**Product**
A palletizing robot arm, complete with its stand and gripper. It takes packs from a roller conveyor and stacks them on a pallet.

**Who it is for**
A rental firm that places robots in building-material plants for a season at a time. Units are craned often, run by changing crews and knocked about.

**Goals**
- Payload 110 kg at 2.4 m reach, gripper included
- At least 400 packs an hour, in three shifts
- Finished pallet up to 1.6 m high, pallet 1,200 × 800 mm
- No gap over 20 mm between packs in a row

**Packs**
- Strapped bundles up to 60 kg, 90 to 130 mm thick, 600 mm long and 220 mm high
- Tops are uneven and porous, and the bottom can drop out
- A pack must stay held if the air fails

**Must fit**
- Conveyor with 50 mm rollers at 70 mm pitch
- Tool face to ISO 9409-1: 125 mm circle, six M10, so that customers can fit their own tools
- Separate control cabinet, joined by plug-in floor cables; air at 6 bar

**Limits**
- Floor area of the stand: 1.6 × 1.4 m
- Mass: 2,000 kg in all, no single lift over 1,100 kg
- Electrical enclosures and drives to IP67; dust and hosing down
- ISO 10218-1, in a fenced cell; a trapped person can be freed without mains
- Cables that wear are changed on site

**Business**
- 800 a year
- A middle-priced product: cost matters, but a standing line costs the customer more
- The maker has machining, fabrication, painting and assembly, and buys from moulders, forges, foundries, extruders, stampers, electronics houses and drive makers, as is usual in robotics

---

**What the job asks**

A pack needs three directions of travel and a turn about the vertical. It never needs tilting. The hardest cases are:
- Holding 110 kg with the arm stretched level.
- Swinging a 60 kg pack at full reach. At 145°/s (2.53 rad/s) it pulls with 60 × 2.53² × 2.4 = 922 N.
- Lowering a pack over its neighbours on the top layer. Its underside is then at about 1.62 m.

**1. Four driven axes, with rods that keep the tool level**

A six-axis arm would also do the job. It would carry two more drives at the wrist and hold the load level by torque. Instead, two levelling rods and a triangular link tie the wrist to the frame, with 300 mm levers throughout.

The arms are 945 and 1,025 mm. With 155° between them they span 1,923 mm. The 260 mm shoulder offset and the 220 mm tool offset bring the reach to 2,403 mm.

**2. Both arm motors at the shoulder**

A motor at the elbow would need no crank or rod, but a drive of about 90 kg there adds 90 × 9.81 × 0.945 = 834 N m to axis 2. That axis already holds about 2,900 N m, by estimate:
- 235 kg beyond the elbow gives 2,180 N m.
- The lower arm gives 440 N m.
- Rod and harness give the rest.

The reducer is rated at 3,136 N m, so the elbow motor loses. A 400 mm crank and a drive rod move the upper arm instead. A balancer would ease axis 2, but it is one more part to service and by estimate the rating just holds without it.

At the drive's peak the rod carries 7,840 / 0.4 / sin 25° = 46 kN. Its spherical roller bearings bear 98 kN static.

**3. Drives**

| Axis | Ratio | Motor speed | Rated / peak torque |
|---|---|---|---|
| Waist, 145°/s | 147.5 | 3,565 rpm | 3,136 / 7,840 N m |
| Lower arm, 110°/s | 171 | 3,135 rpm | 3,136 / 7,840 N m |
| Upper arm, 120°/s | 171 | 3,420 rpm | 3,136 / 7,840 N m |
| Tool, 400°/s | 57 | 3,800 rpm | 250 / 750 N m |

All motors may run to 4,000 rpm. The three large ones are alike, which keeps the rental firm's spares few. They give 35 × 147.5 × 0.8 = 4,130 N m or more, so the reducers set the limit.

Nine M16 screws at 95 mm radius join each shoulder reducer to its link. At peak each passes 7,840 / 0.095 / 9 = 9.2 kN by friction.

The waist reducer is hollow, so the cables rise through its axis. A 52 mm steel pin ends the waist's travel. Struck at its tip at peak torque, it sees 28.2 kN × 128 mm / 13,800 mm³ = 262 MPa. S355 is chosen because it bends in a crash instead of snapping.

**4. Joints that carry the side loads**

- **Elbow:** two tapered roller bearings on hollow journals. The journals are tight only in the fork's ears and slide through the inner rings, so no pressing force crosses the rollers. A spacer ground to measure sets the preload.
- **Wrist pivot:** two more tapered bearings, back to back, with their own ground spacer.
- **Shoulder:** a bearing between the two hubs lets both reducers share the tilting moment. Their seats must therefore be bored in line within 0.05 mm.

**5. A stand that lifts the working range**

Without a stand the flange rises to 742.5 + 945 + 1,025 sin 20° − 251.5 = 1,787 mm. The top layer needs 1,620 + 522 = 2,142 mm. A 580 mm pedestal raises the limit to 2,367 mm.

At 2,142 mm the arm still reaches about 2.05 m. A pallet centred 1.5 m to one side has its far corner at 1.99 m. The push that ends a row takes the tool further, to 1,500 + 381 + 54 + 12 + 52 = 1,999 mm out and 300 mm across, or 2.02 m.

The robot lifts off the stand. Four M24 bolts hold it, and a round and a diamond pin place it, so that small differences in pitch do not jam a swapped robot.

**6. A clamp with fingers**

Suction fails on porous, uneven tops. Plain clamping would let a bundle's bottom drop out. So two plates clamp the sides, and ten fingers on each reach 34 mm inward, eight of them under a 600 mm pack. The fingers are 20 mm wide at 70 mm pitch and dip 8 mm between the rollers, where the gap is 33 mm.

- **Force:** a 63 mm cylinder with a 16 mm rod pulls 0.6 × 2,916 mm² = 1,750 N on each jaw.
- **Grip along the jaws:** 2 × 1,750 × 0.5 from the pads and 589 × 0.3 from the fingers give about 1,900 N, against 922 N in the swing and 1,370 N in the hardest stop.
- **Centring:** two equal cylinders would let the pack drift sideways. Two racks and a pinion tie the jaws together.
- **Guides:** clamping a 220 mm high pack loads each bush upright with 1,750 × 298 / 2 / 140 = 1,863 N. Four plain bushes at a friction of 0.15 would eat 1,118 N of the jaw's 1,750. Ball bushes, which bear 2,700 N, keep the grip.
- **Opening:** the pads shut to 72 mm and the fingertips open to 164 mm. A 90 mm pack leaves 9 mm of stroke.
- **Closing a row:** the opening jaw needs 54 mm, which is the price of fingers on both sides. With the next pack its back pushes the last one home, but that alone would leave one 54 mm gap in each row. So the robot's program ends each row with a push: the empty gripper comes down 12 mm outside the last pack, jaws shut, and moves 66 mm inward. Even at a friction of 1 this loads each bush with only 589 × 401 / 2 / 140 = 844 N.
- **Stepped layers:** until it is pushed, the last pack stands 54 mm out. On a layer that ends flush, the middle of a 90 mm pack would lie 54 − 45 = 9 mm beyond the edge, and the pack would fall. So the layers are filled from alternate ends and step 18 mm to and fro. The last pack then stands only 36 mm out, with its middle 9 mm inside the edge. The pack under it overhangs by 18 mm itself, and the middle of the two lies (9 + 45) / 2 − 18 = 9 mm inside the edge below. A longer step would help the upper pack but tip the pair. The margin is thin.

**7. Cables that live through the turning**

The main harness lies in a spiral in the base, winds with the waist, and then runs inside the lower arm and part of the upper one. The tool's cable and hose lie in a 580 mm tray as 4.12 m of loose spiral, for ±300° of turn. This loop wears first, so it unplugs at the wrist and is changed alone. Clamps and cable entry part in two, so the main harness can also be changed on the standing robot.

The connector box has a foam gasket, squeezed from 3 to 2 mm by spacers. Four guarded buttons release the brakes one by one, and a 24 V rescue socket feeds them without mains.

**Making it, at 800 a year**

- **Base, frame, motor adaptors, arms, crank and drive rod:** ductile iron, sand cast. This volume pays for patterns and cores, and hollow arms come in one piece. They need 1.5° of draft and stock on every seat.
- **Wrist housing, link and levelling rods:** cast A356-T6, to keep weight off the arm.
- **Pedestal:** sawn tube and cut S235 plate, welded. The four seats are milled afterwards, since welding pulls the top out of flat.
- **Pivot pins, journals and spacers:** turned from 42CrMo4; the bearing seats are ground.
- **Gripper:** aluminium plate, bar and extrusions; folded S355 fingers; die-cut NBR linings.
- **Covers, box and cable brackets:** cut and folded sheet and plate.
- **Bought:** motors, reducers, bearings, seals, cylinders, valve, sensors, plugs and buffers.

**Putting it together**

1. Bolt the waist reducer under the frame, then the base under the reducer. Add the connector box and the waist motor.
2. Join lower arm and crank at the hub bearing, lower them between the cheeks, and fit both shoulder drives.
3. Measure the elbow and wrist bearings, grind both spacers, and fit the upper arm.
4. Pin on the drive rod and the finished wrist, then the link and levelling rods.
5. Mount the tray, pull in the robot's harnesses, add the gripper with its hoses, and close the covers.
6. Set the robot on its pedestal, fill the gearboxes, zero the axes by their pins and notches, and test the brakes.

**Check against the brief**

- **110 kg at 2.4 m:** reach met, at 2,403 mm. Axis 2 holds about 2,900 of 3,136 N m by estimate, a thin margin, to be tested. It isn't shown until the arm's parts are weighed and the sum is redone; above the rating, axis 2 needs the balancer.
- **60 kg packs:** the gripper is estimated at 50 kg, which uses the whole payload. To be weighed; any excess must come off the gripper.
- **400 packs an hour:** a cycle is estimated at 7.4 s, or 9.3 s with the push. A row of six 130 mm packs takes 5 × 7.4 + 9.3 = 46.3 s, which makes about 465 an hour. This leaves out the moves that push each earlier pack home; at 400 an hour, 54 − 46.3 = 7.7 s remain for the five. To be tested, as is three-shift life, once reducer life and the fatigue of castings and welds are worked out.
- **1.6 m pallet:** met, with 2.05 m of reach against 2.02 m in the push.
- **Pack sizes and conveyor:** met: the jaws shut to 72 mm and open to 164 mm for packs of 90 to 130 mm, and 20 mm fingers enter 33 mm gaps.
- **Gap of 20 mm:** met by calculation, since the push leaves 54 − (66 − 12) = 0 mm. It takes 1.9 s, and at 400 an hour a row of six 130 mm packs leaves 6 × (9 − 7.4) = 9.6 s for it and the five pushes before it. The stepped layers make such a stack 780 + 18 = 798 mm wide on the 800 mm pallet. Push and steps are to be tested on a full pallet; if packs tip, the fingers must be shortened. The 660 mm plates also reach 30 mm into the neighbouring row, so plates and finger combs must be shortened to under 600 mm.
- **Held without air:** a closed-centre valve and a check valve trap the pressure. Leakage to be tested. The check valve sits in the valve block, so a burst hose could still free the pack: each cylinder needs a pilot-operated one in its closing port.
- **Tool face:** met in bolt circle, threads, inner pilot and rim. The rim is turned to the standard's 160 mm, since a tool that centres on it would not fit over 165 mm.
- **Cabinet and air:** met, by sockets on the connector box.
- **Floor area:** met, 1.41 × 1.22 m.
- **Mass:** estimated at 1,700 kg in all. The heavier lift, robot with gripper, is about 975 kg. To be weighed.
- **Craning:** eyes in the frame and threads in the base are drawn; their strength and the slinging are still to be calculated.
- **IP67:** to be tested. The cable space in the base is covered but not sealed; its cables are.
- **ISO 10218-1 and release without mains:** provided for, to be tested. An open brake on axis 2 or 3 lets the arm drop, so a way to prop it first must be laid down.
- **Cables changed on site:** met by the split clamps and the separate tool loop.
- **Cost:** not costed; suppliers' prices are needed before release.

design.py (build123d, millimetres) builds the pieces and their assembly, and ends with product, the parts list, where each made piece names the folder of its shop programs. Its other words: bodies: what moves as one, the first standing still; joins: how the copies of a body hold; joints: a tree, each at 0 in the pose drawn; stops: copies that meet at the end of a range; loops: pins that close a linkage; couples: gears, screws, belts and cables; order: each copy with the way it comes from, and how far; show: about six seconds of the product at work; stands: false if it is held, hung or bolted down; mounted: what a wall, door or bench holds; yearly: how many are made in a year; spec: the ratings, loads, sizes and flows of such a product; drives: what moves each axis; tools: tool points with their payload; unit: two parts of one bought reducer or screw; harnesses: wires and cables with their ends, holds and runs, cut to length. Part 1 of 5:

FILE: design.py
"""Four-axis palletizing robot, 110 kg at 2.4 m, on a welded pedestal, with a two-plate clamp gripper.

Base, frame and waist drive are drawn about axis 1, with z = 0 under the feet.
Links are drawn lying flat: x and y in the plane of the arm, z along the pivots, toward the linkage side.
"""
from collections import namedtuple
from functools import cache
from math import acos, asin, atan2, cos, degrees, hypot, pi, radians, sin, tan

from build123d import *


# ---------------------------------------------------------------- axes
PEDESTAL_H = 580
SHOULDER_X, SHOULDER_Z = 260, 742.5
LOWER_ARM, UPPER_ARM, CRANK = 945, 1025, 400
TOOL_X, TOOL_DROP = 220, 251.5
REAR_LEVER, FRONT_LEVER = (-265, 141), (230, 193)  # levelling pivots, from the arm's own pivots
AXIS_2, AXIS_3 = 3, 25

# ---------------------------------------------------------------- shop standards
DRAFT = 1.5
LEAD_IN = 0.8
EDGE_BREAK = 0.4  # on the cut edges that a hand meets; the flat plates get it on the mill, and are drawn square
HOUSING_FIT = 0.03  # N7 bores round all bearings
CLAMPED_FIT = 0.02  # g6 pins and journals: the inner rings slide on, with anti-fretting paste, and a nut, a screw or the tie rod clamps them
PIN_FIT, PRESS_FIT = 0.035, 0.05
SLIP_FIT, PILOT_FIT = 0.03, 0.08
PITCH = {3: 0.5, 4: 0.7, 5: 0.8, 6: 1, 8: 1.25, 10: 1.5, 12: 1.75, 16: 2, 20: 2.5, 24: 3}
CLEAR = {3: 3.4, 4: 4.5, 5: 5.5, 6: 6.6, 8: 9, 10: 11, 12: 13.5, 16: 17.5}
HEAD = {3: 5.5, 4: 7, 5: 8.5, 6: 10, 8: 13, 10: 16, 12: 18, 16: 24}  # ISO 4762
PX, NX, PY, NY, PZ, NZ = (1, 0, 0), (-1, 0, 0), (0, 1, 0), (0, -1, 0), (0, 0, 1), (0, 0, -1)
PLUG_PITCH = 1.5  # DIN 906, M12
DOWEL, DOWEL_IN = (10, 20), 12  # one clocks each reducer's case and one its carrier
DOWEL_SLOT = (DOWEL[0] + 1, DOWEL[0] + 0.05)  # it enters a slot that points at the reducer's axis, so that the spigot alone centres
ZERO_D = 8  # with an axis at zero, a gauge pin passes from the one link's hole into the other's
CORNERS = [(1, 1), (-1, 1), (-1, -1), (1, -1)]

# A machined feature: its mouths lie at "points" on a face that looks along "up".
# Kinds: face, seat (a fit), pocket, groove (cut from inside a bore), drill, sunk (countersunk), tap (with its pitch, if fine), ream, jig ream (to the floor).
Cut = namedtuple("Cut", "kind points up d depth pitch", defaults=[None])
# A turned piece: (diameter, from z, to z) for each step outside and inside, from the lowest up,
# and its outside threads (diameter, pitch, from z, to z).
Turned = namedtuple("Turned", "outside inside threads", defaults=[(), ()])


def pitch_of(cut):
    return cut.pitch or PITCH.get(cut.d, 0)


def polar(r, angle, z=0, centre=(0, 0)):
    return (centre[0] + r * cos(radians(angle)), centre[1] + r * sin(radians(angle)), z)


def plus(a, b):
    return a[0] + b[0], a[1] + b[1]


def circle_of(count, pcd, z, start=0, centre=(0, 0)):
    return [polar(pcd / 2, start + 360 * k / count, z, centre) for k in range(count)]


def dowel_hole(point, up, kind="ream"):
    return Cut(kind, [point], up, DOWEL[0], DOWEL_IN + 0.5)


def upright(points):
    """Points of the arm's plane as they lie when the link stands."""
    return [(x, -z, y) for x, y, z in points]


# ---------------------------------------------------------------- pedestal
FLOOR_PLATE, TOP_PLATE = (1410, 1220, 20), (1120, 930, 30)
LEG, LEG_WALL, LEG_R, LEG_AT = 200, 6, 9, (452, 357)
FOOT_SEAT_D, FOOT_SEAT = 124, 2  # the robot's four seats are milled level after welding
LEG_H = PEDESTAL_H + FOOT_SEAT - FLOOR_PLATE[2] - TOP_PLATE[2]
GUSSET_T, GUSSET_INSET = 20, 20
GUSSET = [(0, 0), (148, 0), (148, 100), (72, 350), (0, 350)]
CENTRE_TUBE_D, CENTRE_TUBE_WALL = 76.1, 5
WEB_T, WEB_NOTCH_H, WEB_NOTCH_LOW, WEB_NOTCH_HIGH = 12, 125, 140, 90
LEG_CORNER = (LEG_AT[0] - LEG / 2 + LEG_R, LEG_AT[1] - LEG / 2 + LEG_R)
WEB_L = hypot(*LEG_CORNER) - LEG_R - CENTRE_TUBE_D / 2
ANCHOR_D, ANCHORS = 26, [(sx * x, sy * y) for sx, sy in CORNERS for x, y in ((630, 330), (315, 535))]  # M24 anchors
FOOT_AT = 280
FEET = [(sx * FOOT_AT, sy * FOOT_AT) for sx, sy in CORNERS]
LEG_CUTS = {"vent": Cut("drill", [(0, -LEG / 2, LEG_H - 30)], NY, 6, 8)}
CENTRE_TUBE_CUTS = {"vent": Cut("drill", [(0, CENTRE_TUBE_D / 2, LEG_H - 30)], PY, 6, 8)}
FOOT_DOWEL, FOOT_DOWELS = (16, 40), [(s * (FOOT_AT + 26), s * (FOOT_AT + 26)) for s in (1, -1)]
# One pin is round; the other keeps two lands across the line between them, so that the pitches of pedestal and base may differ by 0.3
FOOT_PIN_D, FOOT_PIN_NOSE, FOOT_PIN_LAND = 15.9, (11, 9), 3  # the nose: its tip and its length
TOP_PLATE_HOLES = [(sx * 130, sy * 260, 40) for sx, sy in CORNERS]  # for lifting, and for clamping it on the mill
TOP_PLATE_CUTS = {
    "foot seats": Cut("pocket", [(x, y, TOP_PLATE[2]) for x, y in FEET], PZ, FOOT_SEAT_D, FOOT_SEAT),
    "foot threads": Cut("tap", [(x, y, TOP_PLATE[2] - FOOT_SEAT) for x, y in FEET], PZ, 24, 35),
    "foot dowels": Cut("jig ream", [(x, y, TOP_PLATE[2] - FOOT_SEAT) for x, y in FOOT_DOWELS], PZ, FOOT_DOWEL[0], FOOT_DOWEL[1] / 2),
}

# ---------------------------------------------------------------- base and connector box
BASE_X, BASE_Y = 383, 360
PAD_D, PAD_H, FOOT_TOP, FOOT_HOLE = 116, 20, 52, 28
DRUM_R, DECK, NECK_R, BASE_TOP = 338, 178, 197, 235
BASE_WALL, BASE_CEILING = 16, 200
RIB_TOP, RIB_STEP = 194, 15
BAY_X, BAY_Y, TUNNEL_Y = 222, 120, 196
STOP_R, STOP_LUG_TOP = 278, 262
CABLE_PORT = (250, 96, 90)  # width, height, middle
BOX_SCREWS = [(y, z) for y in (-158, 158) for z in (50, 130)]
FOOT_THREADS = [(sx * x, sy * y) for sx, sy in CORNERS for x, y in ((236, 332), (350, 250))]  # for jacking screws and lifting gear
CARRIER_DOWEL, SYNC_PIN, SYNC_R = (135, 0), (6, 50), 248  # with axis 1 at zero, the pin on the lug faces a notch in the reducer's flange
COVER_R, COVER_TAIL, COVER_T = 336, (-378, 305, 190), 2  # its rear, front and half width
LINER_T = 1  # the harness's loop glides on this sheet, which the cover clamps to the base
COVER_SCREWS = [polar(329, s * a)[:2] for s in (-1, 1) for a in (36, 90, 140)]
# The loop is inspected and laid by hand through a hatch in the far side, while the robot stands
HATCH_Y, HATCH_Z, HATCH_OPENING, HATCH_R = 346, 92, (216, 84), 36
HATCH, HATCH_CORNER, HATCH_T = (264, 132), 12, 3
HATCH_SCREWS = [(x, HATCH_Z + s * 54) for s in (-1, 1) for x in range(-120, 121, 80)]
BASE_CUTS = {
    "reducer face": Cut("face", [(0, 0, BASE_TOP)], PZ, 2 * NECK_R, 104),
    "reducer pilot": Cut("seat", [(0, 0, BASE_TOP)], PZ, 170, 6),
    "sleeve bore": Cut("pocket", [(0, 0, BASE_TOP - 6)], PZ, 110, 31),
    "carrier screws": Cut("drill", circle_of(12, 270, BASE_TOP, 15), PZ, CLEAR[16], 37),
    "washer seats": Cut("pocket", [(x, y, FOOT_TOP) for x, y in FEET], PZ, 56, 2),
    "foot pads": Cut("face", [(x, y, 0) for x, y in FEET], NZ, PAD_D - 1, 0),
    "screw seats": Cut("pocket", circle_of(12, 270, BASE_CEILING, 15), NZ, 28, 1),
    "sleeve threads": Cut("tap", circle_of(4, 134, BASE_CEILING, 45), NZ, 6, 14),
    "box threads": Cut("tap", [(-BASE_X, y, z) for y, z in BOX_SCREWS], NX, 8, 15),
    "carrier dowel": dowel_hole((*CARRIER_DOWEL, BASE_TOP), PZ),
    "foot dowels": Cut("ream", [(x, y, 0) for x, y in FOOT_DOWELS], NZ, FOOT_DOWEL[0], FOOT_DOWEL[1] / 2 + 2),
    "foot threads": Cut("tap", [(x, y, FOOT_TOP) for x, y in FOOT_THREADS], PZ, 16, FOOT_TOP - PAD_H + 4),
    "sync pin": Cut("jig ream", [(-SYNC_R, 0, STOP_LUG_TOP)], PZ, SYNC_PIN[0], 13),
    "cover threads": Cut("tap", [(x, y, PAD_H) for x, y in COVER_SCREWS], NZ, 6, 13),
    "hatch threads": Cut("tap", [(x, HATCH_Y, z) for x, z in HATCH_SCREWS], PY, 6, 14),
}
BOX_REAR, BOX_FRONT, BOX_Y, BOX_NECK_Y = -588, -440, 265, 142
BOX_BOTTOM, BOX_TOP, BOX_T, BOX_FLOOR_T, BOX_RIM_T, BOX_FLANGE_T = 15, 189, 2, 3, 8, 12
BOX_END, BOX_FLANGE_Y = -BASE_X, 174
RIM_IN, RIM_OUT = 10, 15  # the lid's screws lie outside the wall and its gasket
GASKET_T, LID_GAP = 3, 2  # spacers let the foam be squeezed by a third
LID_REAR, LID_Y, LID_T = -624, 290, 4
LID_SCREWS = [(x, s * y) for s in (1, -1) for x, y in ((-596, 80), (-596, 235), (-514, 273), (-432, 235), (-405, 151))] + [(-389, 0)]
BOX_RIM_CUTS = {"lid threads": Cut("tap", [(x, y, BOX_RIM_T) for x, y in LID_SCREWS], PZ, 5, 10)}
POWER_AT, SIGNAL_AT, TOOL_SOCKET_AT, AIR_AT, RESCUE_AT = (0, 70), (200, 150), (-85, 60), (-85, 115), (-20, 155)  # y, z in the rear wall
POWER_WINDOW, POWER_SCREWS = (86, 36), (103, 32)  # bulkhead housing of size 16 B; the cable entry opposite has the same pattern
ENTRY = (120, 58, 19)
BUTTONS_AT, BUTTON_D, EARTH_AT = [(35 * k, 155) for k in range(1, 5)], 16, (-500, -75)
BOARD, BOARD_AT, BOARD_HOLES, STANDOFF_H = (104, 170, 1.6), (-514, 155), (94, 160), 12
BOARD_SCREWS = [(BOARD_AT[0] + sx * BOARD_HOLES[0] / 2, BOARD_AT[1] + sy * BOARD_HOLES[1] / 2) for sx in (-1, 1) for sy in (-1, 0, 1)]
BATTERY_AT, BATTERY_RIVETS = (31, 12), [(11.2, 12.3), (-11.2, 25.8), (11.2, 39.3)]  # the holder on the board
BOX_FLOOR_CUTS = {"standoffs": Cut("drill", [(x, y, BOX_FLOOR_T) for x, y in BOARD_SCREWS], PZ, 4.2, 5)}
POWER_HOLES = [(POWER_AT[0] + sy * POWER_SCREWS[0] / 2, POWER_AT[1] + sz * POWER_SCREWS[1] / 2) for sy, sz in CORNERS]
BOX_FLANGE_CUTS = {"entry threads": Cut("tap", [(y, z, 0) for y, z in POWER_HOLES], NZ, 4, 7.5), "screws": Cut("drill", [(y, z, 0) for y, z in BOX_SCREWS], NZ, CLEAR[8], 14)}
CABLE_SLEEVE = Turned([(153, 0, 6), (108, 6, 208)], [(98, 0, 208)])
CABLE_SLEEVE_CUTS = {"screws": Cut("drill", circle_of(4, 134, 0, 45), NZ, CLEAR[6], 8)}

# ---------------------------------------------------------------- waist drive and frame
WAIST_FLANGE_D, WAIST_FLANGE_Z, WAIST_PILOT, WAIST_PCD = 470, 292, 380, 430
FRAME_Z, FRAME_FLOOR, FRAME_R, GEAR_ROOF = 345, 404, 240, 384
MODULE, PINION_TEETH, CENTRE_TEETH, BACKLASH = 2.5, 28, 116, 0.1
WAIST_MOTOR_ANGLE, WAIST_MOTOR_Z = 123.75, 416
WAIST_MOTOR = polar(MODULE * (PINION_TEETH + CENTRE_TEETH) / 2, WAIST_MOTOR_ANGLE, WAIST_MOTOR_Z)
WAIST_TEETH_Z, MOTOR_LAND_D, MOTOR_BOSS_D, LAND_H = 356, 184, 25, 3
CHEEK_IN, CHEEK_OUT, GEAR_FACE, GEAR_BOSS_D = 150, 190, 205, 370
SHOULDER = (SHOULDER_X, SHOULDER_Z)
FRAME_LUG = (SHOULDER_X + REAR_LEVER[0], SHOULDER_Z + REAR_LEVER[1])
LUG_IN, LUG_OUT = 162, 228
LIFTING_EYE, LIFTING_D = (433, 853), 46
CHEEK_SLOT_AT, CHEEK_SLOT = (247, 485), (170, 68)
CHEEK_PAD = (175, 330, 895, 935)  # on top of the reducer's boss: rear, front, bottom, top
CHEEK_R = 195  # both cheeks and the lug end at one level, so that the casting stands on them upside down
NEAR_CHEEK = [(45, 410, 15), (366, 410, 15), (*LIFTING_EYE, 45), (*SHOULDER, CHEEK_R), (-4, SHOULDER_Z + CHEEK_R - 60, 60), (-420, 530, -450)]
FAR_CHEEK = [(45, 410, 15), (366, 410, 15), (*LIFTING_EYE, 45), (*SHOULDER, CHEEK_R), (60, 872, 30)]
# The buffers of axes 2 and 3 are met 1 to 2 degrees past each end of the travel. Their seats: x, y and level from the shoulder, and the way each faces
BUFFER_SEATS = [(118, -161, -88, 87), (-191, 101, -78, 36), (-142, -199, 88, 110), (118, -168, 96, 87)]
FRAME_BUFFER, ARM_BUFFER, LOW_BUFFER = (80, 25, 12), (40, 30, 8), (40, 15, 8)  # diameter, height, stud
SHELF_W, SHELF_ROOT, SHELF_TIP = 84, 52, 24  # the shelves that carry them
RIB_FOOT, RIB_HEAD, RIB_FILLET = (314, 360, 52), (358, 396, 60), 28  # the ribs under the front shelves brace the cheeks: rear, front and inner edge
STOP_D, STOP_SOCKET = 52, 47
ZERO_2, ZERO_3 = (116, 154), (-200, -85)  # the gauge pin's holes, from the shoulder
GEAR_PILOT, GEAR_PCD, GEAR_FLANGE_D = 284, 310, 335
HUB_FACE, HUB_PILOT, CARRIER_TOP, ADAPTOR_FACE, ADAPTOR_FLANGE, MOTOR_FACE = 140, 90, 222, 228, 243, 315
CARRIER_SCREWS = [polar(95, group + step)[:2] for group in (90, 210, 330) for step in (-17, 0, 17)]
CASE_DOWEL, GEAR_DOWEL, HUB_DOWEL = polar(WAIST_PCD / 2, 191.25)[:2], (0, GEAR_PCD / 2), (0, -95)

Motor = namedtuple("Motor", "square corner length flange pilot pcd screw shaft shaft_l key end_screw")
BIG_MOTOR = Motor(180, 40, 255, 20, 114.3, 200, 12, 35, 50, 10, 8)  # the usual 180 mm servo flange
SMALL_MOTOR = Motor(124, 44, 173, 12, 95, 140, 8, 19, 30, 6, 6)
MOTOR_RING = {BIG_MOTOR: 133, SMALL_MOTOR: 108}  # middle of the flange's O-ring
HUB_RINGS = (157, 217)  # inside and outside of the screws through a shoulder reducer's carrier
KEY_H = 3  # how far a shaft's key stands out

FRAME_CUTS = {
    "waist face": Cut("face", [(0, 0, FRAME_Z)], NZ, 2 * FRAME_R, 372),
    "waist pilot": Cut("seat", [(0, 0, FRAME_Z)], NZ, WAIST_PILOT, 9),
    "seal seat": Cut("seat", [(0, 0, GEAR_ROOF)], NZ, 140, 12),
    "waist threads": Cut("tap", circle_of(16, WAIST_PCD, FRAME_Z), NZ, 12, 26),
    "stop face": Cut("face", [(STOP_R, 0, FRAME_Z)], NZ, 64, 0),
    "stop socket": Cut("seat", [(STOP_R, 0, FRAME_Z)], NZ, STOP_D, STOP_SOCKET),
    "stop screw": Cut("sunk", [(STOP_R, 0, FRAME_FLOOR)], PZ, 10, 14),
    "waist dowel": dowel_hole((*CASE_DOWEL, FRAME_Z), NZ),
    "motor face": Cut("face", [WAIST_MOTOR], PZ, MOTOR_LAND_D, 0),
    "motor bosses": Cut("pocket", circle_of(4, BIG_MOTOR.pcd, WAIST_MOTOR_Z + 4, WAIST_MOTOR_ANGLE + 45, WAIST_MOTOR), PZ, MOTOR_BOSS_D + 3, 4),
    "motor pilot": Cut("seat", [WAIST_MOTOR], PZ, BIG_MOTOR.pilot, 8),
    "pinion room": Cut("pocket", [(*WAIST_MOTOR[:2], WAIST_MOTOR_Z - 8)], PZ, 82, 55),
    "motor threads": Cut("tap", circle_of(4, BIG_MOTOR.pcd, WAIST_MOTOR_Z, WAIST_MOTOR_ANGLE + 45, WAIST_MOTOR), PZ, 12, 19),
    "oil plugs": Cut("tap", [polar(165, a, FRAME_FLOOR) for a in (185, 215)], PZ, 12, 25, PLUG_PITCH),
    "near face": Cut("face", upright([(*SHOULDER, GEAR_FACE)]), NY, GEAR_BOSS_D - 16, 276),
    "near seat": Cut("seat", upright([(*SHOULDER, GEAR_FACE)]), NY, GEAR_PILOT, 56),
    "near threads": Cut("tap", upright(circle_of(16, GEAR_PCD, GEAR_FACE, 11.25, SHOULDER)), NY, 12, 26),
    "lug face": Cut("face", upright([(*FRAME_LUG, LUG_OUT)]), NY, 76, 0),
    "lug bore": Cut("seat", upright([(*FRAME_LUG, LUG_OUT)]), NY, 35, 70),
    "lug back": Cut("groove", upright([(*FRAME_LUG, LUG_IN)]), NY, 50, 3),
    "far face": Cut("face", upright([(*SHOULDER, -GEAR_FACE)]), PY, GEAR_BOSS_D - 16, 276),
    "far seat": Cut("seat", upright([(*SHOULDER, -GEAR_FACE)]), PY, GEAR_PILOT, 56),
    "far threads": Cut("tap", upright(circle_of(16, GEAR_PCD, -GEAR_FACE, 11.25, SHOULDER)), PY, 12, 26),
    "near dowel": dowel_hole(*upright([(*plus(SHOULDER, GEAR_DOWEL), GEAR_FACE)]), NY),
    "far dowel": dowel_hole(*upright([(*plus(SHOULDER, GEAR_DOWEL), -GEAR_FACE)]), PY),
    "near zero hole": Cut("ream", upright([(*plus(SHOULDER, ZERO_3), CHEEK_OUT)]), NY, ZERO_D, CHEEK_OUT - CHEEK_IN + 2),
    "far zero hole": Cut("ream", upright([(*plus(SHOULDER, ZERO_2), -CHEEK_OUT)]), PY, ZERO_D, CHEEK_OUT - CHEEK_IN + 2),
    "bracket threads": Cut("tap", [(-20, -98, FRAME_FLOOR), (20, -98, FRAME_FLOOR), (105, 118, FRAME_FLOOR), (145, 118, FRAME_FLOOR)], PZ, 6, 11),
    "clip threads": Cut("tap", [(235, s * 105, FRAME_FLOOR) for s in (-1, 1)], PZ, 6, 12),
}
FRAME_BUFFER_CUTS = {f"buffer thread {k}": Cut("tap", upright([(*plus(SHOULDER, (x, y)), z)]), *upright([polar(1, facing)]), FRAME_BUFFER[2], 22)
                     for k, (x, y, z, facing) in enumerate(BUFFER_SEATS, 1)}
# The pin enters its socket at full section. It bears the drive's peak (3.6 kN m, 260 MPa); in a crash at full speed (3.4 kJ) it bends by 25 degrees, and is renewed.
STOP_PIN = Turned([(38, -128, -120), (42, -120, -75), (45, -75, -55), (STOP_D - PILOT_FIT, -55, STOP_SOCKET)])
STOP_PIN_CUTS = {"thread": Cut("tap", [(0, 0, STOP_SOCKET)], PZ, 10, 21)}
PINION_W, PINION_HUB_D, PINION_L = 24, 55, 52
PINION_WEB = WAIST_MOTOR_Z - BIG_MOTOR.shaft_l - WAIST_TEETH_Z  # the gear slides over the key, and a screw draws its web against the shaft's end
PINION = Turned([(MODULE * (PINION_TEETH + 2), 0, PINION_W), (PINION_HUB_D, PINION_W, PINION_L)], [(BIG_MOTOR.shaft + CLAMPED_FIT, PINION_WEB, PINION_L)])
PINION_CUTS = {"screw": Cut("sunk", [(0, 0, 0)], NZ, BIG_MOTOR.end_screw, PINION_WEB)}
ADAPTOR_PILOT = 250
ADAPTOR_CUTS = {
    "motor face": Cut("face", [(0, 0, MOTOR_FACE)], PZ, 244, 106),
    "motor pilot": Cut("seat", [(0, 0, MOTOR_FACE)], PZ, BIG_MOTOR.pilot, 32),
    "motor threads": Cut("tap", circle_of(4, BIG_MOTOR.pcd, MOTOR_FACE, 45), PZ, 12, 19),
    "oil plugs": Cut("tap", circle_of(2, 204, MOTOR_FACE, 90), PZ, 12, 34, PLUG_PITCH),
    "screw seats": Cut("pocket", circle_of(16, GEAR_PCD, ADAPTOR_FLANGE, 11.25), PZ, 20, 1),
    "screws": Cut("drill", circle_of(16, GEAR_PCD, ADAPTOR_FACE, 11.25), NZ, CLEAR[12], 17),
    "gear face": Cut("face", [(0, 0, ADAPTOR_FACE)], NZ, GEAR_FLANGE_D, 236),
    "gear pilot": Cut("seat", [(0, 0, ADAPTOR_FACE)], NZ, ADAPTOR_PILOT, 10),
}

# ---------------------------------------------------------------- links
Bearing = namedtuple("Bearing", "bore outside width")
ROD_BEARING, ELBOW_BEARING, LINK_BEARING = Bearing(45, 85, 28), Bearing(60, 95, 23), Bearing(60, 95, 18)
FORK_BEARING, EYE_BEARING = Bearing(45, 80, 26), Bearing(35, 72, 27)
CIRCLIP = {72: (75, 2.5), 85: (88.5, 3)}  # DIN 472: groove, thickness
CLAMP, CLAMP_SCREWS = (59, 30, 42), 40  # DIN 3015 group 4


def circlip_groove(x, y, z, up, bore):
    """For a circlip that stands on the level z, on the side that looks along up."""
    d, t = CIRCLIP[bore]
    return Cut("groove", [(x, y, z + up[2] * (t + 0.15))], up, d, t + 0.15)


def eye_cuts(name, x, half, eye_d, bearing, floor, count=1, way=1):
    """A rod's eye: two faces, a shoulder, the seat down to the level floor and a circlip groove."""
    up, down = (PZ, NZ)[::way]
    return {
        f"{name} face": Cut("face", [(x, 0, way * half)], up, eye_d - 8, 0),
        f"{name} seat": Cut("seat", [(x, 0, way * half)], up, bearing.outside - HOUSING_FIT, half - floor),
        f"{name} shoulder": Cut("pocket", [(x, 0, -way * half)], down, bearing.outside - 10, half + floor + 1),
        f"{name} groove": circlip_groove(x, 0, way * (floor + count * bearing.width), up, bearing.outside),
        f"{name} back": Cut("face", [(x, 0, -way * half)], down, eye_d - 8, 0),
    }


# Rows: place along the arm, its two edges in the arm's plane, its two sides, corner radius.
LOWER_ROWS = [(0, -105, 135, -132, -15, 4), (90, -80, 142, -132, -14, 5), (190, -52, 146, -124, 28, 26), (330, -42, 147, -102, 80, 30),
              (450, -40, 143, -88, 85, 30), (640, -45, 125, -84, 84, 28), (755, -56, 104, -103, 103, 22), (847, -67, 89, -115, 115, 14), (945, -68, 69, -115, 115, 12)]
LOWER_PARTING, LOWER_WALL = -26, 13
HUB_R, HUB_BACK, HUB_ROOM = 152, -12, (-94, -36)
HUB_MOUTH = [(0, 0), (-190, -10), (-190, -190), (190, -190), (190, -55)]  # for the cables
# A spherical roller bearing in the lower arm's hub runs on a pin in the crank's, so that the two reducers share the arm's tilting moment.
# It carries 47 kN at most; a reducer then takes 5 kN m of the 7 that it may. Their seats in the frame are bored in line within 0.05
HUB_BOSS_D, HUB_BOSS, HUB_SEAT, HUB_SHOULDER_D = 124, 30, -4, ROD_BEARING.outside - 10
FORK_IN, FORK_OUT, EAR_D, JOURNAL_D = 70, 118, 144, 75
CROTCH, CROTCH_R = (765, 675), 50  # at the rear and at the front, and the radius into each ear
FORK_THROAT = (-80, 80, 28)  # under the fork the hollow keeps these sides and corners, so that the walls grow into the ears
LOWER_HOLLOW_ROWS = [row if row[0] < CROTCH[1] else row[:3] + FORK_THROAT for row in LOWER_ROWS]
LOWER_WINDOW = [(4, 435, 34), (92, 435, 34), (84, 665, 44), (-2, 665, 30)]
LOWER_CLAMPS, LOWER_CLAMP_Z, LOWER_CLAMP_SEAT = [(48, 475), (42, 625)], -44, -82
CRANK_BUFFER, TAIL_BUFFER, TAIL_FACING = (-64, 345, -14), (-61, 718, -14), 161  # on the back: they end the elbow's fold and its stretch
LOWER_CUTS = {
    "hub face": Cut("face", [(0, 0, -HUB_FACE)], NZ, 240, 0),
    "hub pilot": Cut("seat", [(0, 0, -HUB_FACE)], NZ, HUB_PILOT, 8),
    "hub threads": Cut("tap", [(x, y, -HUB_FACE) for x, y in CARRIER_SCREWS], NZ, 16, 32),
    "far ear": Cut("face", [(0, LOWER_ARM, -FORK_OUT)], NZ, EAR_D - 14, 0),
    "cap threads": Cut("tap", circle_of(3, 114, -FORK_OUT, 90, (0, LOWER_ARM)), NZ, 5, 12),
    "clamp seats": Cut("pocket", [(x + s * CLAMP_SCREWS / 2, y, LOWER_CLAMP_SEAT - 8) for x, y in LOWER_CLAMPS for s in (-1, 1)], NZ, 14, 8),
    "clamp screws": Cut("drill", [(x + s * CLAMP_SCREWS / 2, y, LOWER_CLAMP_SEAT) for x, y in LOWER_CLAMPS for s in (-1, 1)], NZ, CLEAR[6], 40),
    "hub dowel": dowel_hole((*HUB_DOWEL, -HUB_FACE), NZ),
    "zero seat": Cut("pocket", [(*ZERO_2, -132)], NZ, 14, 5),
    "zero hole": Cut("ream", [(*ZERO_2, -127)], NZ, ZERO_D, 15),
    "near ear": Cut("face", [(0, LOWER_ARM, FORK_OUT)], PZ, EAR_D - 14, 0),
    "journal bores": Cut("seat", [(0, LOWER_ARM, FORK_OUT)], PZ, JOURNAL_D, 2 * FORK_OUT + 1),
    "boss face": Cut("face", [(0, 0, HUB_BOSS)], PZ, HUB_BOSS_D - 6, 0),
    "boss seat": Cut("seat", [(0, 0, HUB_BOSS)], PZ, ROD_BEARING.outside - HOUSING_FIT, HUB_BOSS - HUB_SEAT),
    "boss shoulder": Cut("pocket", [(0, 0, HUB_SEAT)], PZ, HUB_SHOULDER_D, HUB_SEAT - HUB_ROOM[1] + 1),
    "boss groove": circlip_groove(0, 0, HUB_SEAT + ROD_BEARING.width, PZ, ROD_BEARING.outside),
}

ROD_PLANE, ROD_HALF, ROD_EYE_D, ROD_DEPTH = 35, 22.8, 120, 56
ROD_FLOOR = -15.1  # the shoulder in each eye, from the rod's middle
CLEVIS_HALF, CLEVIS_GAP, CLEVIS_BORE = 55, 54, 55
FORK_LAND_D, FORK_LAND = 88, 2  # the gap lies between two raised lands, which are faced in one clamping with the pin's bore and its head's seat
CRANK_ROOT, TAIL_ROOT = -250, -295  # where the forks end
TAIL_WEB, TAIL_FILLET = 12, 12  # a web closes the upper arm's hollow behind its fork, and is rounded into both ears
CRANK_PARTING, CRANK_FRONT, CRANK_HUB_R, CRANK_TIP_D = 87, 118, 124, 104
CRANK_WEB = [(-292, -30, 48), (-215, -62, 46), (0, 0, 116), (-195, 100, -100)]
CRANK_FORK = [(-CRANK, 0, 48), (-238, -78, 22), (-232, -18, 20)]
# Two ribs behind the web carry the rod's offset pull, 46 kN at most. The heel meets a buffer
CRANK_RIBS, CRANK_POCKET, CRANK_BACK = [(-228, -20, 16), (-218, -87, 20), (-60, -93, 20), (0, 0, 46)], [(-204, -86, 14), (-72, -90, 14), (-46, 14, 14), (-204, -22, 14)], 34
CRANK_HEEL, HEEL_LEVELS = [(30, 70, 20), (63, 132, 20), (39, 176, 20), (-26, 84, 20)], (66, 130)
HUB_PILOT_FLOOR, HUB_PIN_HEAD = HUB_FACE - 8, HUB_FACE - 14  # the carrier shuts the pin's head in
CRANK_CUTS = {
    "hub face": Cut("face", [(0, 0, HUB_FACE)], PZ, 236, 0),
    "hub pilot": Cut("seat", [(0, 0, HUB_FACE)], PZ, HUB_PILOT, HUB_FACE - HUB_PILOT_FLOOR),
    "hub threads": Cut("tap", [(x, y, HUB_FACE) for x, y in CARRIER_SCREWS], PZ, 16, 32),
    "head room": Cut("pocket", [(0, 0, HUB_PILOT_FLOOR)], PZ, 70, HUB_PILOT_FLOOR - HUB_PIN_HEAD),
    "hub bore": Cut("seat", [(0, 0, HUB_PIN_HEAD)], PZ, CLEVIS_BORE, HUB_PIN_HEAD - CRANK_BACK + 1),
    "near ear": Cut("face", [(-CRANK, 0, ROD_PLANE + CLEVIS_HALF)], PZ, CRANK_TIP_D - 8, 0),
    "pin bore": Cut("seat", [(-CRANK, 0, ROD_PLANE + CLEVIS_HALF)], PZ, CLEVIS_BORE, 2 * CLEVIS_HALF + 0.5),
    "far ear": Cut("face", [(-CRANK, 0, ROD_PLANE - CLEVIS_HALF)], NZ, CRANK_TIP_D - 14, 0),
    "hub dowel": dowel_hole((*HUB_DOWEL, HUB_FACE), PZ),
    "zero hole": Cut("ream", [(*ZERO_3, CRANK_FRONT)], PZ, ZERO_D, 12),
}
THRUST_WASHER = Turned([(98, 0, 4)], [(CLEVIS_BORE + 0.5, 0, 4)])  # one each side of an eye, with 0.2 of play, keeps the drive rod from rolling on its spherical bearings
DRIVE_ROD_CUTS = {**eye_cuts("lower", 0, ROD_HALF, ROD_EYE_D, ROD_BEARING, ROD_FLOOR),
                  **eye_cuts("upper", LOWER_ARM, ROD_HALF, ROD_EYE_D, ROD_BEARING, ROD_FLOOR)}

UPPER_ROWS = [(-400, -34, 56, -17, 87, 10), (-325, -4, 70, -19, 86, 12), (-230, 0, 80, -42, 68, 18), (-160, 0, 122, -60, 65, 24), (-60, 0, 195, -65, 65, 30),
              (100, 3, 198, -65, 65, 32), (250, 24, 186, -65, 65, 32), (330, 17, 175, -64, 64, 32), (600, -16, 128, -56, 56, 28), (940, -47, 66, -41, 41, 18), (1025, -50, 50, -39, 39, 14)]
UPPER_WALL, ELBOW_BOSS_D, ELBOW_HALF, ELBOW_GAP = 10, 132, 68, 25
ELBOW_SEAT = 38  # inner face of each tapered roller bearing
ELBOW_RELIEF, ELBOW_NECK_D, ELBOW_BORE = 33, 68, 40  # a neck across the cable gap joins the two seats into one closed grease room
NIPPLE_ANGLE = 215
NOSE_D, NOSE_HALF = 112, 42
# Two tapered roller bearings stand back to back on a shoulder in the nose, and carry the wrist's tilting moment. They are packed with grease between two lip seals
NOSE_SEAT, NOSE_BORE, NOSE_SEAL = 4.2, 70, 8
NOSE_CONE = NOSE_SEAT + FORK_BEARING.width
UPPER_SLOTS = [(-165, 46, 84, 28), (105, 106, 200, 54), (635, 58, 140, 58), (882, 22, 136, 54)]  # x, y, length, width
UPPER_SLOPE = -6
UPPER_CLAMPS = [(252, 100, 36), (728, 45, -88)]  # x, y, level of the clamp's foot
UPPER_CLAMP_SEATS = (61, 48)
UPPER_CUTS = {
    "near boss": Cut("face", [(0, 0, ELBOW_HALF)], PZ, ELBOW_BOSS_D - 12, 0),
    "far boss": Cut("face", [(0, 0, -ELBOW_HALF)], NZ, ELBOW_BOSS_D - 12, 0),
    "near seat": Cut("seat", [(0, 0, ELBOW_HALF)], PZ, ELBOW_BEARING.outside - HOUSING_FIT, ELBOW_HALF - ELBOW_SEAT),
    "far seat": Cut("seat", [(0, 0, -ELBOW_HALF)], NZ, ELBOW_BEARING.outside - HOUSING_FIT, ELBOW_HALF - ELBOW_SEAT),
    "near relief": Cut("pocket", [(0, 0, ELBOW_SEAT)], PZ, 86, ELBOW_SEAT - ELBOW_RELIEF),
    "far relief": Cut("pocket", [(0, 0, -ELBOW_SEAT)], NZ, 86, ELBOW_SEAT - ELBOW_RELIEF),
    "neck bore": Cut("seat", [(0, 0, -ELBOW_RELIEF)], NZ, ELBOW_BORE, 2 * ELBOW_RELIEF + 1),
    "nipple thread": Cut("tap", [polar(ELBOW_NECK_D / 2, NIPPLE_ANGLE)], polar(1, NIPPLE_ANGLE), 8, 17, 1),
    "near ear": Cut("face", [(-CRANK, 0, ROD_PLANE + CLEVIS_HALF)], PZ, ROD_EYE_D - 14, 0),
    "pin bore": Cut("seat", [(-CRANK, 0, ROD_PLANE + CLEVIS_HALF)], PZ, CLEVIS_BORE, 2 * CLEVIS_HALF + 1),
    "far ear": Cut("face", [(-CRANK, 0, ROD_PLANE - CLEVIS_HALF)], NZ, ROD_EYE_D - 10, 0),
    "nose face": Cut("face", [(UPPER_ARM, 0, NOSE_HALF)], PZ, NOSE_D - 10, 0),
    "nose back": Cut("face", [(UPPER_ARM, 0, -NOSE_HALF)], NZ, NOSE_D - 10, 0),
    "near nose seat": Cut("seat", [(UPPER_ARM, 0, NOSE_HALF)], PZ, FORK_BEARING.outside - HOUSING_FIT, NOSE_HALF - NOSE_SEAT),
    "far nose seat": Cut("seat", [(UPPER_ARM, 0, -NOSE_HALF)], NZ, FORK_BEARING.outside - HOUSING_FIT, NOSE_HALF - NOSE_SEAT),
    "nose shoulder": Cut("seat", [(UPPER_ARM, 0, -NOSE_SEAT)], NZ, NOSE_BORE, 2 * NOSE_SEAT + 1),
    "clamp seats": Cut("pocket", [(x, y + s * CLAMP_SCREWS / 2, z + 7) for (x, y, _), z in zip(UPPER_CLAMPS, UPPER_CLAMP_SEATS) for s in (-1, 1)], PZ, 14, 7),
    "inner clamp screws": Cut("drill", [(UPPER_CLAMPS[0][0], UPPER_CLAMPS[0][1] + s * CLAMP_SCREWS / 2, UPPER_CLAMP_SEATS[0]) for s in (-1, 1)], PZ, CLEAR[6], 27),
    "outer clamp screws": Cut("drill", [(UPPER_CLAMPS[1][0], UPPER_CLAMPS[1][1] + s * CLAMP_SCREWS / 2, UPPER_CLAMP_SEATS[1]) for s in (-1, 1)], PZ, CLEAR[6], 12),
    "outer clamp holes": Cut("drill", [(UPPER_CLAMPS[1][0], UPPER_CLAMPS[1][1] + s * CLAMP_SCREWS / 2, UPPER_CLAMPS[1][2]) for s in (-1, 1)], NZ, CLEAR[6], 52),
    "driver holes": Cut("drill", [(UPPER_CLAMPS[0][0], UPPER_CLAMPS[0][1] + s * CLAMP_SCREWS / 2, -66) for s in (-1, 1)], NZ, 16, 14),  # to the inner clamp's cover bolts
}

EYE_HALF, EYE_GAP, EYE_SPACER = 25, 3, 8
EYE_FLOOR = EYE_SPACER - EYE_GAP - EYE_HALF
LOWER_EYE_D, UPPER_EYE_D, ROD_BOW, LEVEL_ROD_DEPTH, UPPER_SHANK_HALF = 98, 94, 65, 52, 17
LOWER_ROD_PLANE = LUG_OUT + EYE_GAP + EYE_HALF
HORN_IN, HORN_OUT = 69, 105
UPPER_ROD_PLANE = HORN_OUT + EYE_GAP + EYE_HALF
LOWER_ROD_CUTS = {**eye_cuts("lower", 0, EYE_HALF, LOWER_EYE_D, EYE_BEARING, EYE_FLOOR), **eye_cuts("upper", LOWER_ARM, EYE_HALF, LOWER_EYE_D, EYE_BEARING, EYE_FLOOR)}
UPPER_ROD_CUTS = {**eye_cuts("rear", 0, EYE_HALF, UPPER_EYE_D, EYE_BEARING, EYE_FLOOR, way=-1), **eye_cuts("front", UPPER_ARM, EYE_HALF, UPPER_EYE_D, EYE_BEARING, EYE_FLOOR)}

LINK_PLANE, LINK_HALF, LINK_HUB_D, LINK_HUB = 180, 15, 124, (136, 232)
LINK_SEAT, LINK_SPACER = 141, 37
LINK_SHOULDER = LINK_SEAT + LINK_BEARING.width  # each bearing is pressed in from its own side, against a shoulder as wide as the spacer
LINK_FRONT = UPPER_ROD_PLANE + EYE_HALF + EYE_GAP
LINK_FRONT_OUT = LINK_FRONT + HORN_OUT - HORN_IN
LINK_OUTLINE = [(0, 14, 44), (*FRONT_LEVER, 30), (*REAR_LEVER, 34)]
LINK_WINDOW = [(0, 76, 42), (150, 162, 10), (-162, 130, 14)]
LINK_CUTS = {
    "hub face": Cut("face", [(0, 0, LINK_HUB[1])], PZ, LINK_HUB_D - 4, 0),
    "hub seat": Cut("seat", [(0, 0, LINK_HUB[1])], PZ, LINK_BEARING.outside - HOUSING_FIT, LINK_HUB[1] - LINK_SHOULDER - LINK_SPACER),
    "cap threads": Cut("tap", circle_of(4, 108, LINK_HUB[1], 45), PZ, 4, 12),
    "rear face": Cut("face", [(*REAR_LEVER, LUG_OUT)], PZ, 80, 0),
    "rear bore": Cut("seat", [(*REAR_LEVER, LUG_OUT)], PZ, 35, LUG_OUT - LUG_IN + 1),
    "front back": Cut("face", [(*FRONT_LEVER, LINK_FRONT_OUT)], PZ, 80, 0),
    "front bore": Cut("seat", [(*FRONT_LEVER, LINK_FRONT_OUT)], PZ, 35, HORN_OUT - HORN_IN + 1),
    "hub back": Cut("face", [(0, 0, LINK_HUB[0])], NZ, LINK_HUB_D - 4, 0),
    "back seat": Cut("seat", [(0, 0, LINK_HUB[0])], NZ, LINK_BEARING.outside - HOUSING_FIT, LINK_SHOULDER - LINK_HUB[0]),
    "hub shoulder": Cut("seat", [(0, 0, LINK_SHOULDER)], NZ, 86, LINK_SPACER + 1),
    "rear back": Cut("face", [(*REAR_LEVER, LUG_IN)], NZ, 80, 0),
    "front face": Cut("face", [(*FRONT_LEVER, LINK_FRONT)], NZ, 80, 0),
}

# The wrist's hull swells from its outline at the parting to its crown at each side.
WRIST_OUTLINE = [(0, 0, 58), (116, -126, 30), (238, -136, 20), (550, -50, -300), (228, 185, 44), (88, 87, -62)]
WRIST_CROWN = [(0, 4, 42), (132, -50, 22), (223, -62, 12), (550, -20, -314), (228, 185, 30), (88, 93, -76)]
WRIST_FAR, WRIST_GAP, WRIST_ROOM = -NOSE_CONE - CLEVIS_HALF - ROD_FLOOR, 45, 66
POT_D, POT_TOP, POT_BOTTOM = 196, -115, -162
# The far wall stands on a foot that reaches down the side of the pot, and is rounded into the pot's top and into the floor under the nose
WRIST_FOOT, WRIST_FOOT_Z = [(20, -56, 10), (120, -152, 25), (200, -152, 10), (200, -60, 10), (60, -20, 10)], -78
POT_FILLET, NOSE_ROOM_FILLET = 12, 8
WRIST_WEB = [(200, -130), (278, -130), (284, -118), (268, -106, 30), (232, -40), (200, -40)]  # from the horn down to the pot, where it runs out in a curve
WRIST_SEAT, WRIST_LAND = POT_TOP + 2, (132, 126, 38)  # the motor's machined land: length, width, corner radius
WRIST_PILOT, WRIST_PCD, WRIST_GEAR_D, WRIST_GEAR_T, WRIST_OUTPUT = 150, 172, 190, 26, -206
WRIST_BRACKET_SCREWS, WRIST_BRACKET_Z = [(88, -32), (116, -60)], -105
WRIST_DOWEL = (-WRIST_PCD / 2, 0)


def round_the_tool_axis(count, pcd, y, start=0):
    return [(x, y, z) for x, z, _ in circle_of(count, pcd, 0, start, (TOOL_X, 0))]


WRIST_CUTS = {
    "near ear": Cut("face", [(0, 0, HORN_OUT)], PZ, 74, 0),
    "pin bore": Cut("seat", [(0, 0, HORN_OUT)], PZ, CLEVIS_BORE, HORN_OUT - WRIST_FAR + 1),
    "horn face": Cut("face", [(*FRONT_LEVER, HORN_OUT)], PZ, 78, 0),
    "horn bore": Cut("seat", [(*FRONT_LEVER, HORN_OUT)], PZ, 35, 40),
    "far ear": Cut("face", [(0, 0, WRIST_FAR)], NZ, 74, 0),
    "horn back": Cut("pocket", [(*FRONT_LEVER, WRIST_ROOM)], NZ, 50, HORN_IN - WRIST_ROOM),
    "bracket threads": Cut("tap", [(x, y, WRIST_BRACKET_Z) for x, y in WRIST_BRACKET_SCREWS], NZ, 6, 16),
    "gear face": Cut("face", [(TOOL_X, POT_BOTTOM, 0)], NY, POT_D - 2, 138),
    "gear pilot": Cut("seat", [(TOOL_X, POT_BOTTOM, 0)], NY, WRIST_PILOT, 11),
    "motor pilot": Cut("seat", [(TOOL_X, POT_TOP - 18, 0)], NY, SMALL_MOTOR.pilot, 24),
    "gear threads": Cut("tap", round_the_tool_axis(8, WRIST_PCD, POT_BOTTOM, 22.5), NY, 8, 22),
    "motor threads": Cut("tap", round_the_tool_axis(4, SMALL_MOTOR.pcd, WRIST_SEAT, 45), PY, 8, 16),
    "fill plug": Cut("tap", round_the_tool_axis(1, POT_D, -140), PX, 12, 40, PLUG_PITCH),
    "gear dowel": dowel_hole((TOOL_X + WRIST_DOWEL[0], POT_BOTTOM, 0), NY),
    "level plug": Cut("tap", round_the_tool_axis(1, POT_D, -144, -45), (cos(pi / 4), 0, -sin(pi / 4)), 12, 40, PLUG_PITCH),
}
FLANGE_D, FLANGE_H, FLANGE_PILOT, TOOL_PCD, OUTPUT_PCD = 160, TOOL_DROP + WRIST_OUTPUT, 80, 125, 102  # ISO 9409-1-125-6-M10
TOOL_FLANGE = Turned([(FLANGE_D, 0, 24), (FLANGE_D - 5, 24, FLANGE_H)], [(FLANGE_PILOT, 0, 8), (40, 8, FLANGE_H - 5), (50, FLANGE_H - 5, FLANGE_H)])
TOOL_DOWEL, OUTPUT_DOWEL = polar(TOOL_PCD / 2, 30), polar(OUTPUT_PCD / 2, 165)[:2]
TOOL_FLANGE_CUTS = {
    "head pockets": Cut("pocket", circle_of(6, OUTPUT_PCD, 0, 15), NZ, 17, 20.5),
    "output screws": Cut("pocket", circle_of(6, OUTPUT_PCD, 20.5, 15), NZ, CLEAR[10], 25.5),
    "tool threads": Cut("tap", circle_of(6, TOOL_PCD, 0), NZ, 10, 21),
    "dowel": Cut("ream", [TOOL_DOWEL], NZ, 10, 12),
    "output dowel": dowel_hole((*OUTPUT_DOWEL, FLANGE_H), PZ, "jig ream"),
    "zero hole": Cut("jig ream", [(0, -FLANGE_D / 2, 14)], NY, ZERO_D, 10),  # with axis 4 at zero, it lies under a notch in the reducer's flange
}

# ---------------------------------------------------------------- pins, journals and caps
JOURNAL_SHOULDER = ELBOW_SEAT + ELBOW_BEARING.width
LINK_NUT = LINK_SEAT + 2 * LINK_BEARING.width + LINK_SPACER
TIE_D, TIE_FAR, TIE_NEAR = 16, 104, 198
FAR_JOURNAL = Turned([(ELBOW_BEARING.bore - CLAMPED_FIT, ELBOW_SEAT, JOURNAL_SHOULDER), (JOURNAL_D + PIN_FIT, JOURNAL_SHOULDER, 112), (75, 112, 134)], [(17, ELBOW_SEAT, TIE_FAR), (40, TIE_FAR, 134)], [(75, 2, 134, 114)])
NEAR_JOURNAL = Turned([*FAR_JOURNAL.outside, (69, 134, LINK_SEAT), (60 - CLAMPED_FIT, LINK_SEAT, 210), (60, 210, 228)], [(17, ELBOW_SEAT, TIE_NEAR), (40, TIE_NEAR, 228)],
                      [*FAR_JOURNAL.threads, (60, 2, 228, 210)])
TIE_ROD = Turned([(TIE_D, -TIE_FAR - 24, TIE_NEAR + 24)], threads=[(TIE_D, 2, TIE_NEAR + 24, TIE_NEAR - 8), (TIE_D, 2, -TIE_FAR - 24, -TIE_FAR + 8)])
# The journals are tight in the fork's ears and slide through the cones until they meet this spacer; the tie rod clamps the three. Before that, the width over the two seated cones is measured
# in the upper arm on the bench, and the spacer is ground to it, less the journals' two seats and the preload: 75.86 to 76.46
ELBOW_PRELOAD, SPACER_BLANK = 0.04, 76.8
ELBOW_SPACER = Turned([(ELBOW_BORE - 2, -SPACER_BLANK / 2, SPACER_BLANK / 2)], [(18, -SPACER_BLANK / 2, SPACER_BLANK / 2)])
# The wrist pin's screw clamps both cones on this spacer, which is ground to the gap measured between them, less the preload
FORK_PRELOAD, FORK_BLANK = 0.03, 9.2
FORK_SPACER = Turned([(52, -FORK_BLANK / 2, FORK_BLANK / 2)], [(FORK_BEARING.bore + 0.2, -FORK_BLANK / 2, FORK_BLANK / 2)])
LINK_SPACER_RING = Turned([(69, 0, LINK_SPACER)], [(60.3, 0, LINK_SPACER)])
ELBOW_CAP = Turned([(128, 0, 22)], [(102, 0, 18)])
ELBOW_CAP_CUTS = {"screws": Cut("drill", circle_of(3, 114, 22, 90), PZ, CLEAR[5], 24)}
LINK_CAP_SPIGOT = LINK_HUB[1] - LINK_NUT

LINK_CAP = Turned([(LINK_BEARING.outside - 0.1, -LINK_CAP_SPIGOT, 0), (120, 0, 6)], [(86, -LINK_CAP_SPIGOT, 0)])
LINK_CAP_CUTS = {"screws": Cut("sunk", circle_of(4, 108, 6, 45), PZ, 4, 8)}
EYE_NUT = EYE_SPACER + EYE_BEARING.width
EYE_PIN_END, EYE_CAP_H = EYE_NUT + 10, 13
EYE_CAP = Turned([(32, 0, EYE_CAP_H - 4), (88, EYE_CAP_H - 4, EYE_CAP_H)])
EYE_CAP_CUTS = {"screw": Cut("sunk", [(0, 0, EYE_CAP_H)], PZ, 6, 14)}
EYE_SPACER_RING = Turned([(44, 0, EYE_SPACER)], [(35.2, 0, EYE_SPACER)])
SLEEVE_L, SLEEVE_END = CLEVIS_HALF + ROD_FLOOR, 10
SLEEVE_GAP = 0.3  # its flange stays clear of the ear, so that the screw clamps the bearing
PIN_SLEEVE = Turned([(CLEVIS_BORE - SLIP_FIT, -SLEEVE_L, SLEEVE_GAP), (68, SLEEVE_GAP, SLEEVE_END)], [(45.06, -SLEEVE_L, 0)])
PIN_SLEEVE_CUTS = {"screw": Cut("sunk", [(0, 0, SLEEVE_END)], PZ, 12, 12)}


def level_pin(boss):
    """Pin of a levelling rod, pressed through a boss that is so thick; z = 0 under its head."""
    nut, tip = boss + EYE_NUT, boss + EYE_PIN_END
    return Turned([(48, -5, 0), (35 + PIN_FIT, 0, boss), (35 - CLAMPED_FIT, boss, nut - 3), (35, nut - 3, tip)], threads=[(35, 1.5, tip, nut - 3)])


def clevis_pin(shoulder, length):
    """Pin of a fork: it fills the near ear up to the bearing, and runs on into the sleeve; z = 0 under its head."""
    return Turned([(68, -4, 0), (CLEVIS_BORE + PIN_FIT, 0, shoulder), (45 - CLAMPED_FIT, shoulder, length)])


LONG_PIN, SHORT_PIN = level_pin(LUG_OUT - LUG_IN), level_pin(HORN_OUT - HORN_IN)
ROD_PIN = clevis_pin(2 * CLEVIS_HALF - SLEEVE_L - ROD_BEARING.width, 2 * CLEVIS_HALF - 2)
WRIST_PIN = clevis_pin(HORN_OUT - NOSE_CONE, HORN_OUT - WRIST_FAR - 2)
LONG_PIN_CUTS, SHORT_PIN_CUTS = ({"thread": Cut("tap", [(0, 0, pin.outside[-1][2])], PZ, 6, 16)} for pin in (LONG_PIN, SHORT_PIN))
ROD_PIN_CUTS, WRIST_PIN_CUTS = ({"thread": Cut("tap", [(0, 0, pin.outside[-1][2])], PZ, 12, 28)} for pin in (ROD_PIN, WRIST_PIN))
ROD_PIN_CUTS["puller thread"], SHORT_PIN_CUTS["puller thread"] = (Cut("tap", [(0, 0, pin.outside[0][1])], NZ, 16, 20) for pin in (ROD_PIN, SHORT_PIN))
# The hub bearing's inner ring is free to slide on its pin: the reducers alone locate the two hubs
HUB_PIN = Turned([(ROD_BEARING.bore - CLAMPED_FIT, HUB_SEAT - 2, HUB_BOSS - 3), (CLEVIS_BORE + PIN_FIT, HUB_BOSS - 3, HUB_PIN_HEAD), (68, HUB_PIN_HEAD, HUB_PILOT_FLOOR + 1)])
HUB_PIN_CUTS = {"puller thread": Cut("tap", [(0, 0, HUB_PIN.outside[-1][2])], PZ, 16, 20)}

# ---------------------------------------------------------------- cable brackets
BRACKET_T, WRIST_BRACKET_T, CLIP_H = 4, 6, 84
MAIN_BUNDLE, ARM_BUNDLE, MOTOR_BUNDLE, TOOL_BUNDLE = 30, 17, 18, 27
# Angles: width, foot, height, the foot's screws (along the width, out from the upright), clamp's height and lean.
Angle = namedtuple("Angle", "width foot height screws clamp lean")
WAIST_BRACKET = Angle(64, 89, 40, [(-20, 77), (20, 77)], 23, 0)
SHOULDER_BRACKET = Angle(64, 44, 144, [(-20, 30), (20, 30)], 114, 45)
SHOULDER_CLAMP = (125, 67)
WRIST_PLATE = [(64, -82, 8), (106, -190, 8), (140, -190, 8), (156, -130, 20), (140, 52, 8), (64, 52, 8)]
WRIST_CLAMP, TRAY_FEED, FEED_SLOPE = (82, 14), (130, -158), -25  # the feed clamp aims down at the side of the tool flange
COUPLING_AT, COUPLING_BLOCK, COUPLER_HALF = (76, -60), (12, 36, 64), 18  # the tool's cable and hose part from the arm's here
COUPLING_CUTS = {
    "foot threads": Cut("tap", [(0, s * 12, 0) for s in (-1, 1)], NZ, 6, 12),
    "couplers": Cut("tap", [(COUPLING_BLOCK[0] / 2, 0, z) for z in (25, 50)], PX, 16, COUPLING_BLOCK[0] + 3, 1.5),
}

# ---------------------------------------------------------------- gripper, drawn from the face of the tool flange
TRAY_D, TRAY_H, TRAY_T, TRAY_R, TRAY_BORE = 580, 45, 2, 12, 81
TRAY_CLAMP_R, TRAY_CLAMP_ANGLE, TRAY_PORT_D = 240, 240, 25
TRAY_PORT = polar(TRAY_CLAMP_R, TRAY_CLAMP_ANGLE - 20)[:2]
GRIP_PLATE = (190, 800, 20)
GRIP_UNDER = -TRAY_T - GRIP_PLATE[2]
GRIP_WINDOW = (-56, 56, 92, 286, 25)  # one each side, under the tray
TOOL_PILOT = Turned([(25 + PRESS_FIT, -18, 0), (FLANGE_PILOT - SLIP_FIT, 0, TRAY_T + 7)])
BEAM_X, BEAM, BEAM_L, BEAM_TOP = 58, 30, 920, -140
BEAM_HOLES = (32, 194, 220, 246, 304, 330, 390, 442)  # they lighten the beam, behind its rails
POST_Y, POST_D = 360, 22
POST = Turned([(POST_D, 0, GRIP_UNDER - BEAM_TOP)])
POST_CUTS = {"upper thread": Cut("tap", [(0, 0, GRIP_UNDER - BEAM_TOP)], PZ, 10, 24), "lower thread": Cut("tap", [(0, 0, 0)], NZ, 10, 24)}
RAIL_L, RAIL_T, RAIL_SCREWS = 1100, 3, (-420, -130, 130, 420)
RAIL = [(0, -12), (14, -12), (14, RAIL_T - 12), (RAIL_T, RAIL_T - 12), (RAIL_T, 12 - RAIL_T), (14, 12 - RAIL_T), (14, 12), (0, 12)]
GUIDE_Y, GUIDE_BLOCK, GUIDE_SPREAD, GUIDE_SCREWS = 220, (190, 130, 46), 25, 55
GUIDE_Z = BEAM_TOP - BEAM - GUIDE_BLOCK[2] / 2
BUSH, GUIDE_BORE, GUIDE_L, GUIDE_WINDOW_D = (30, 40, 50), 18, 335, 84
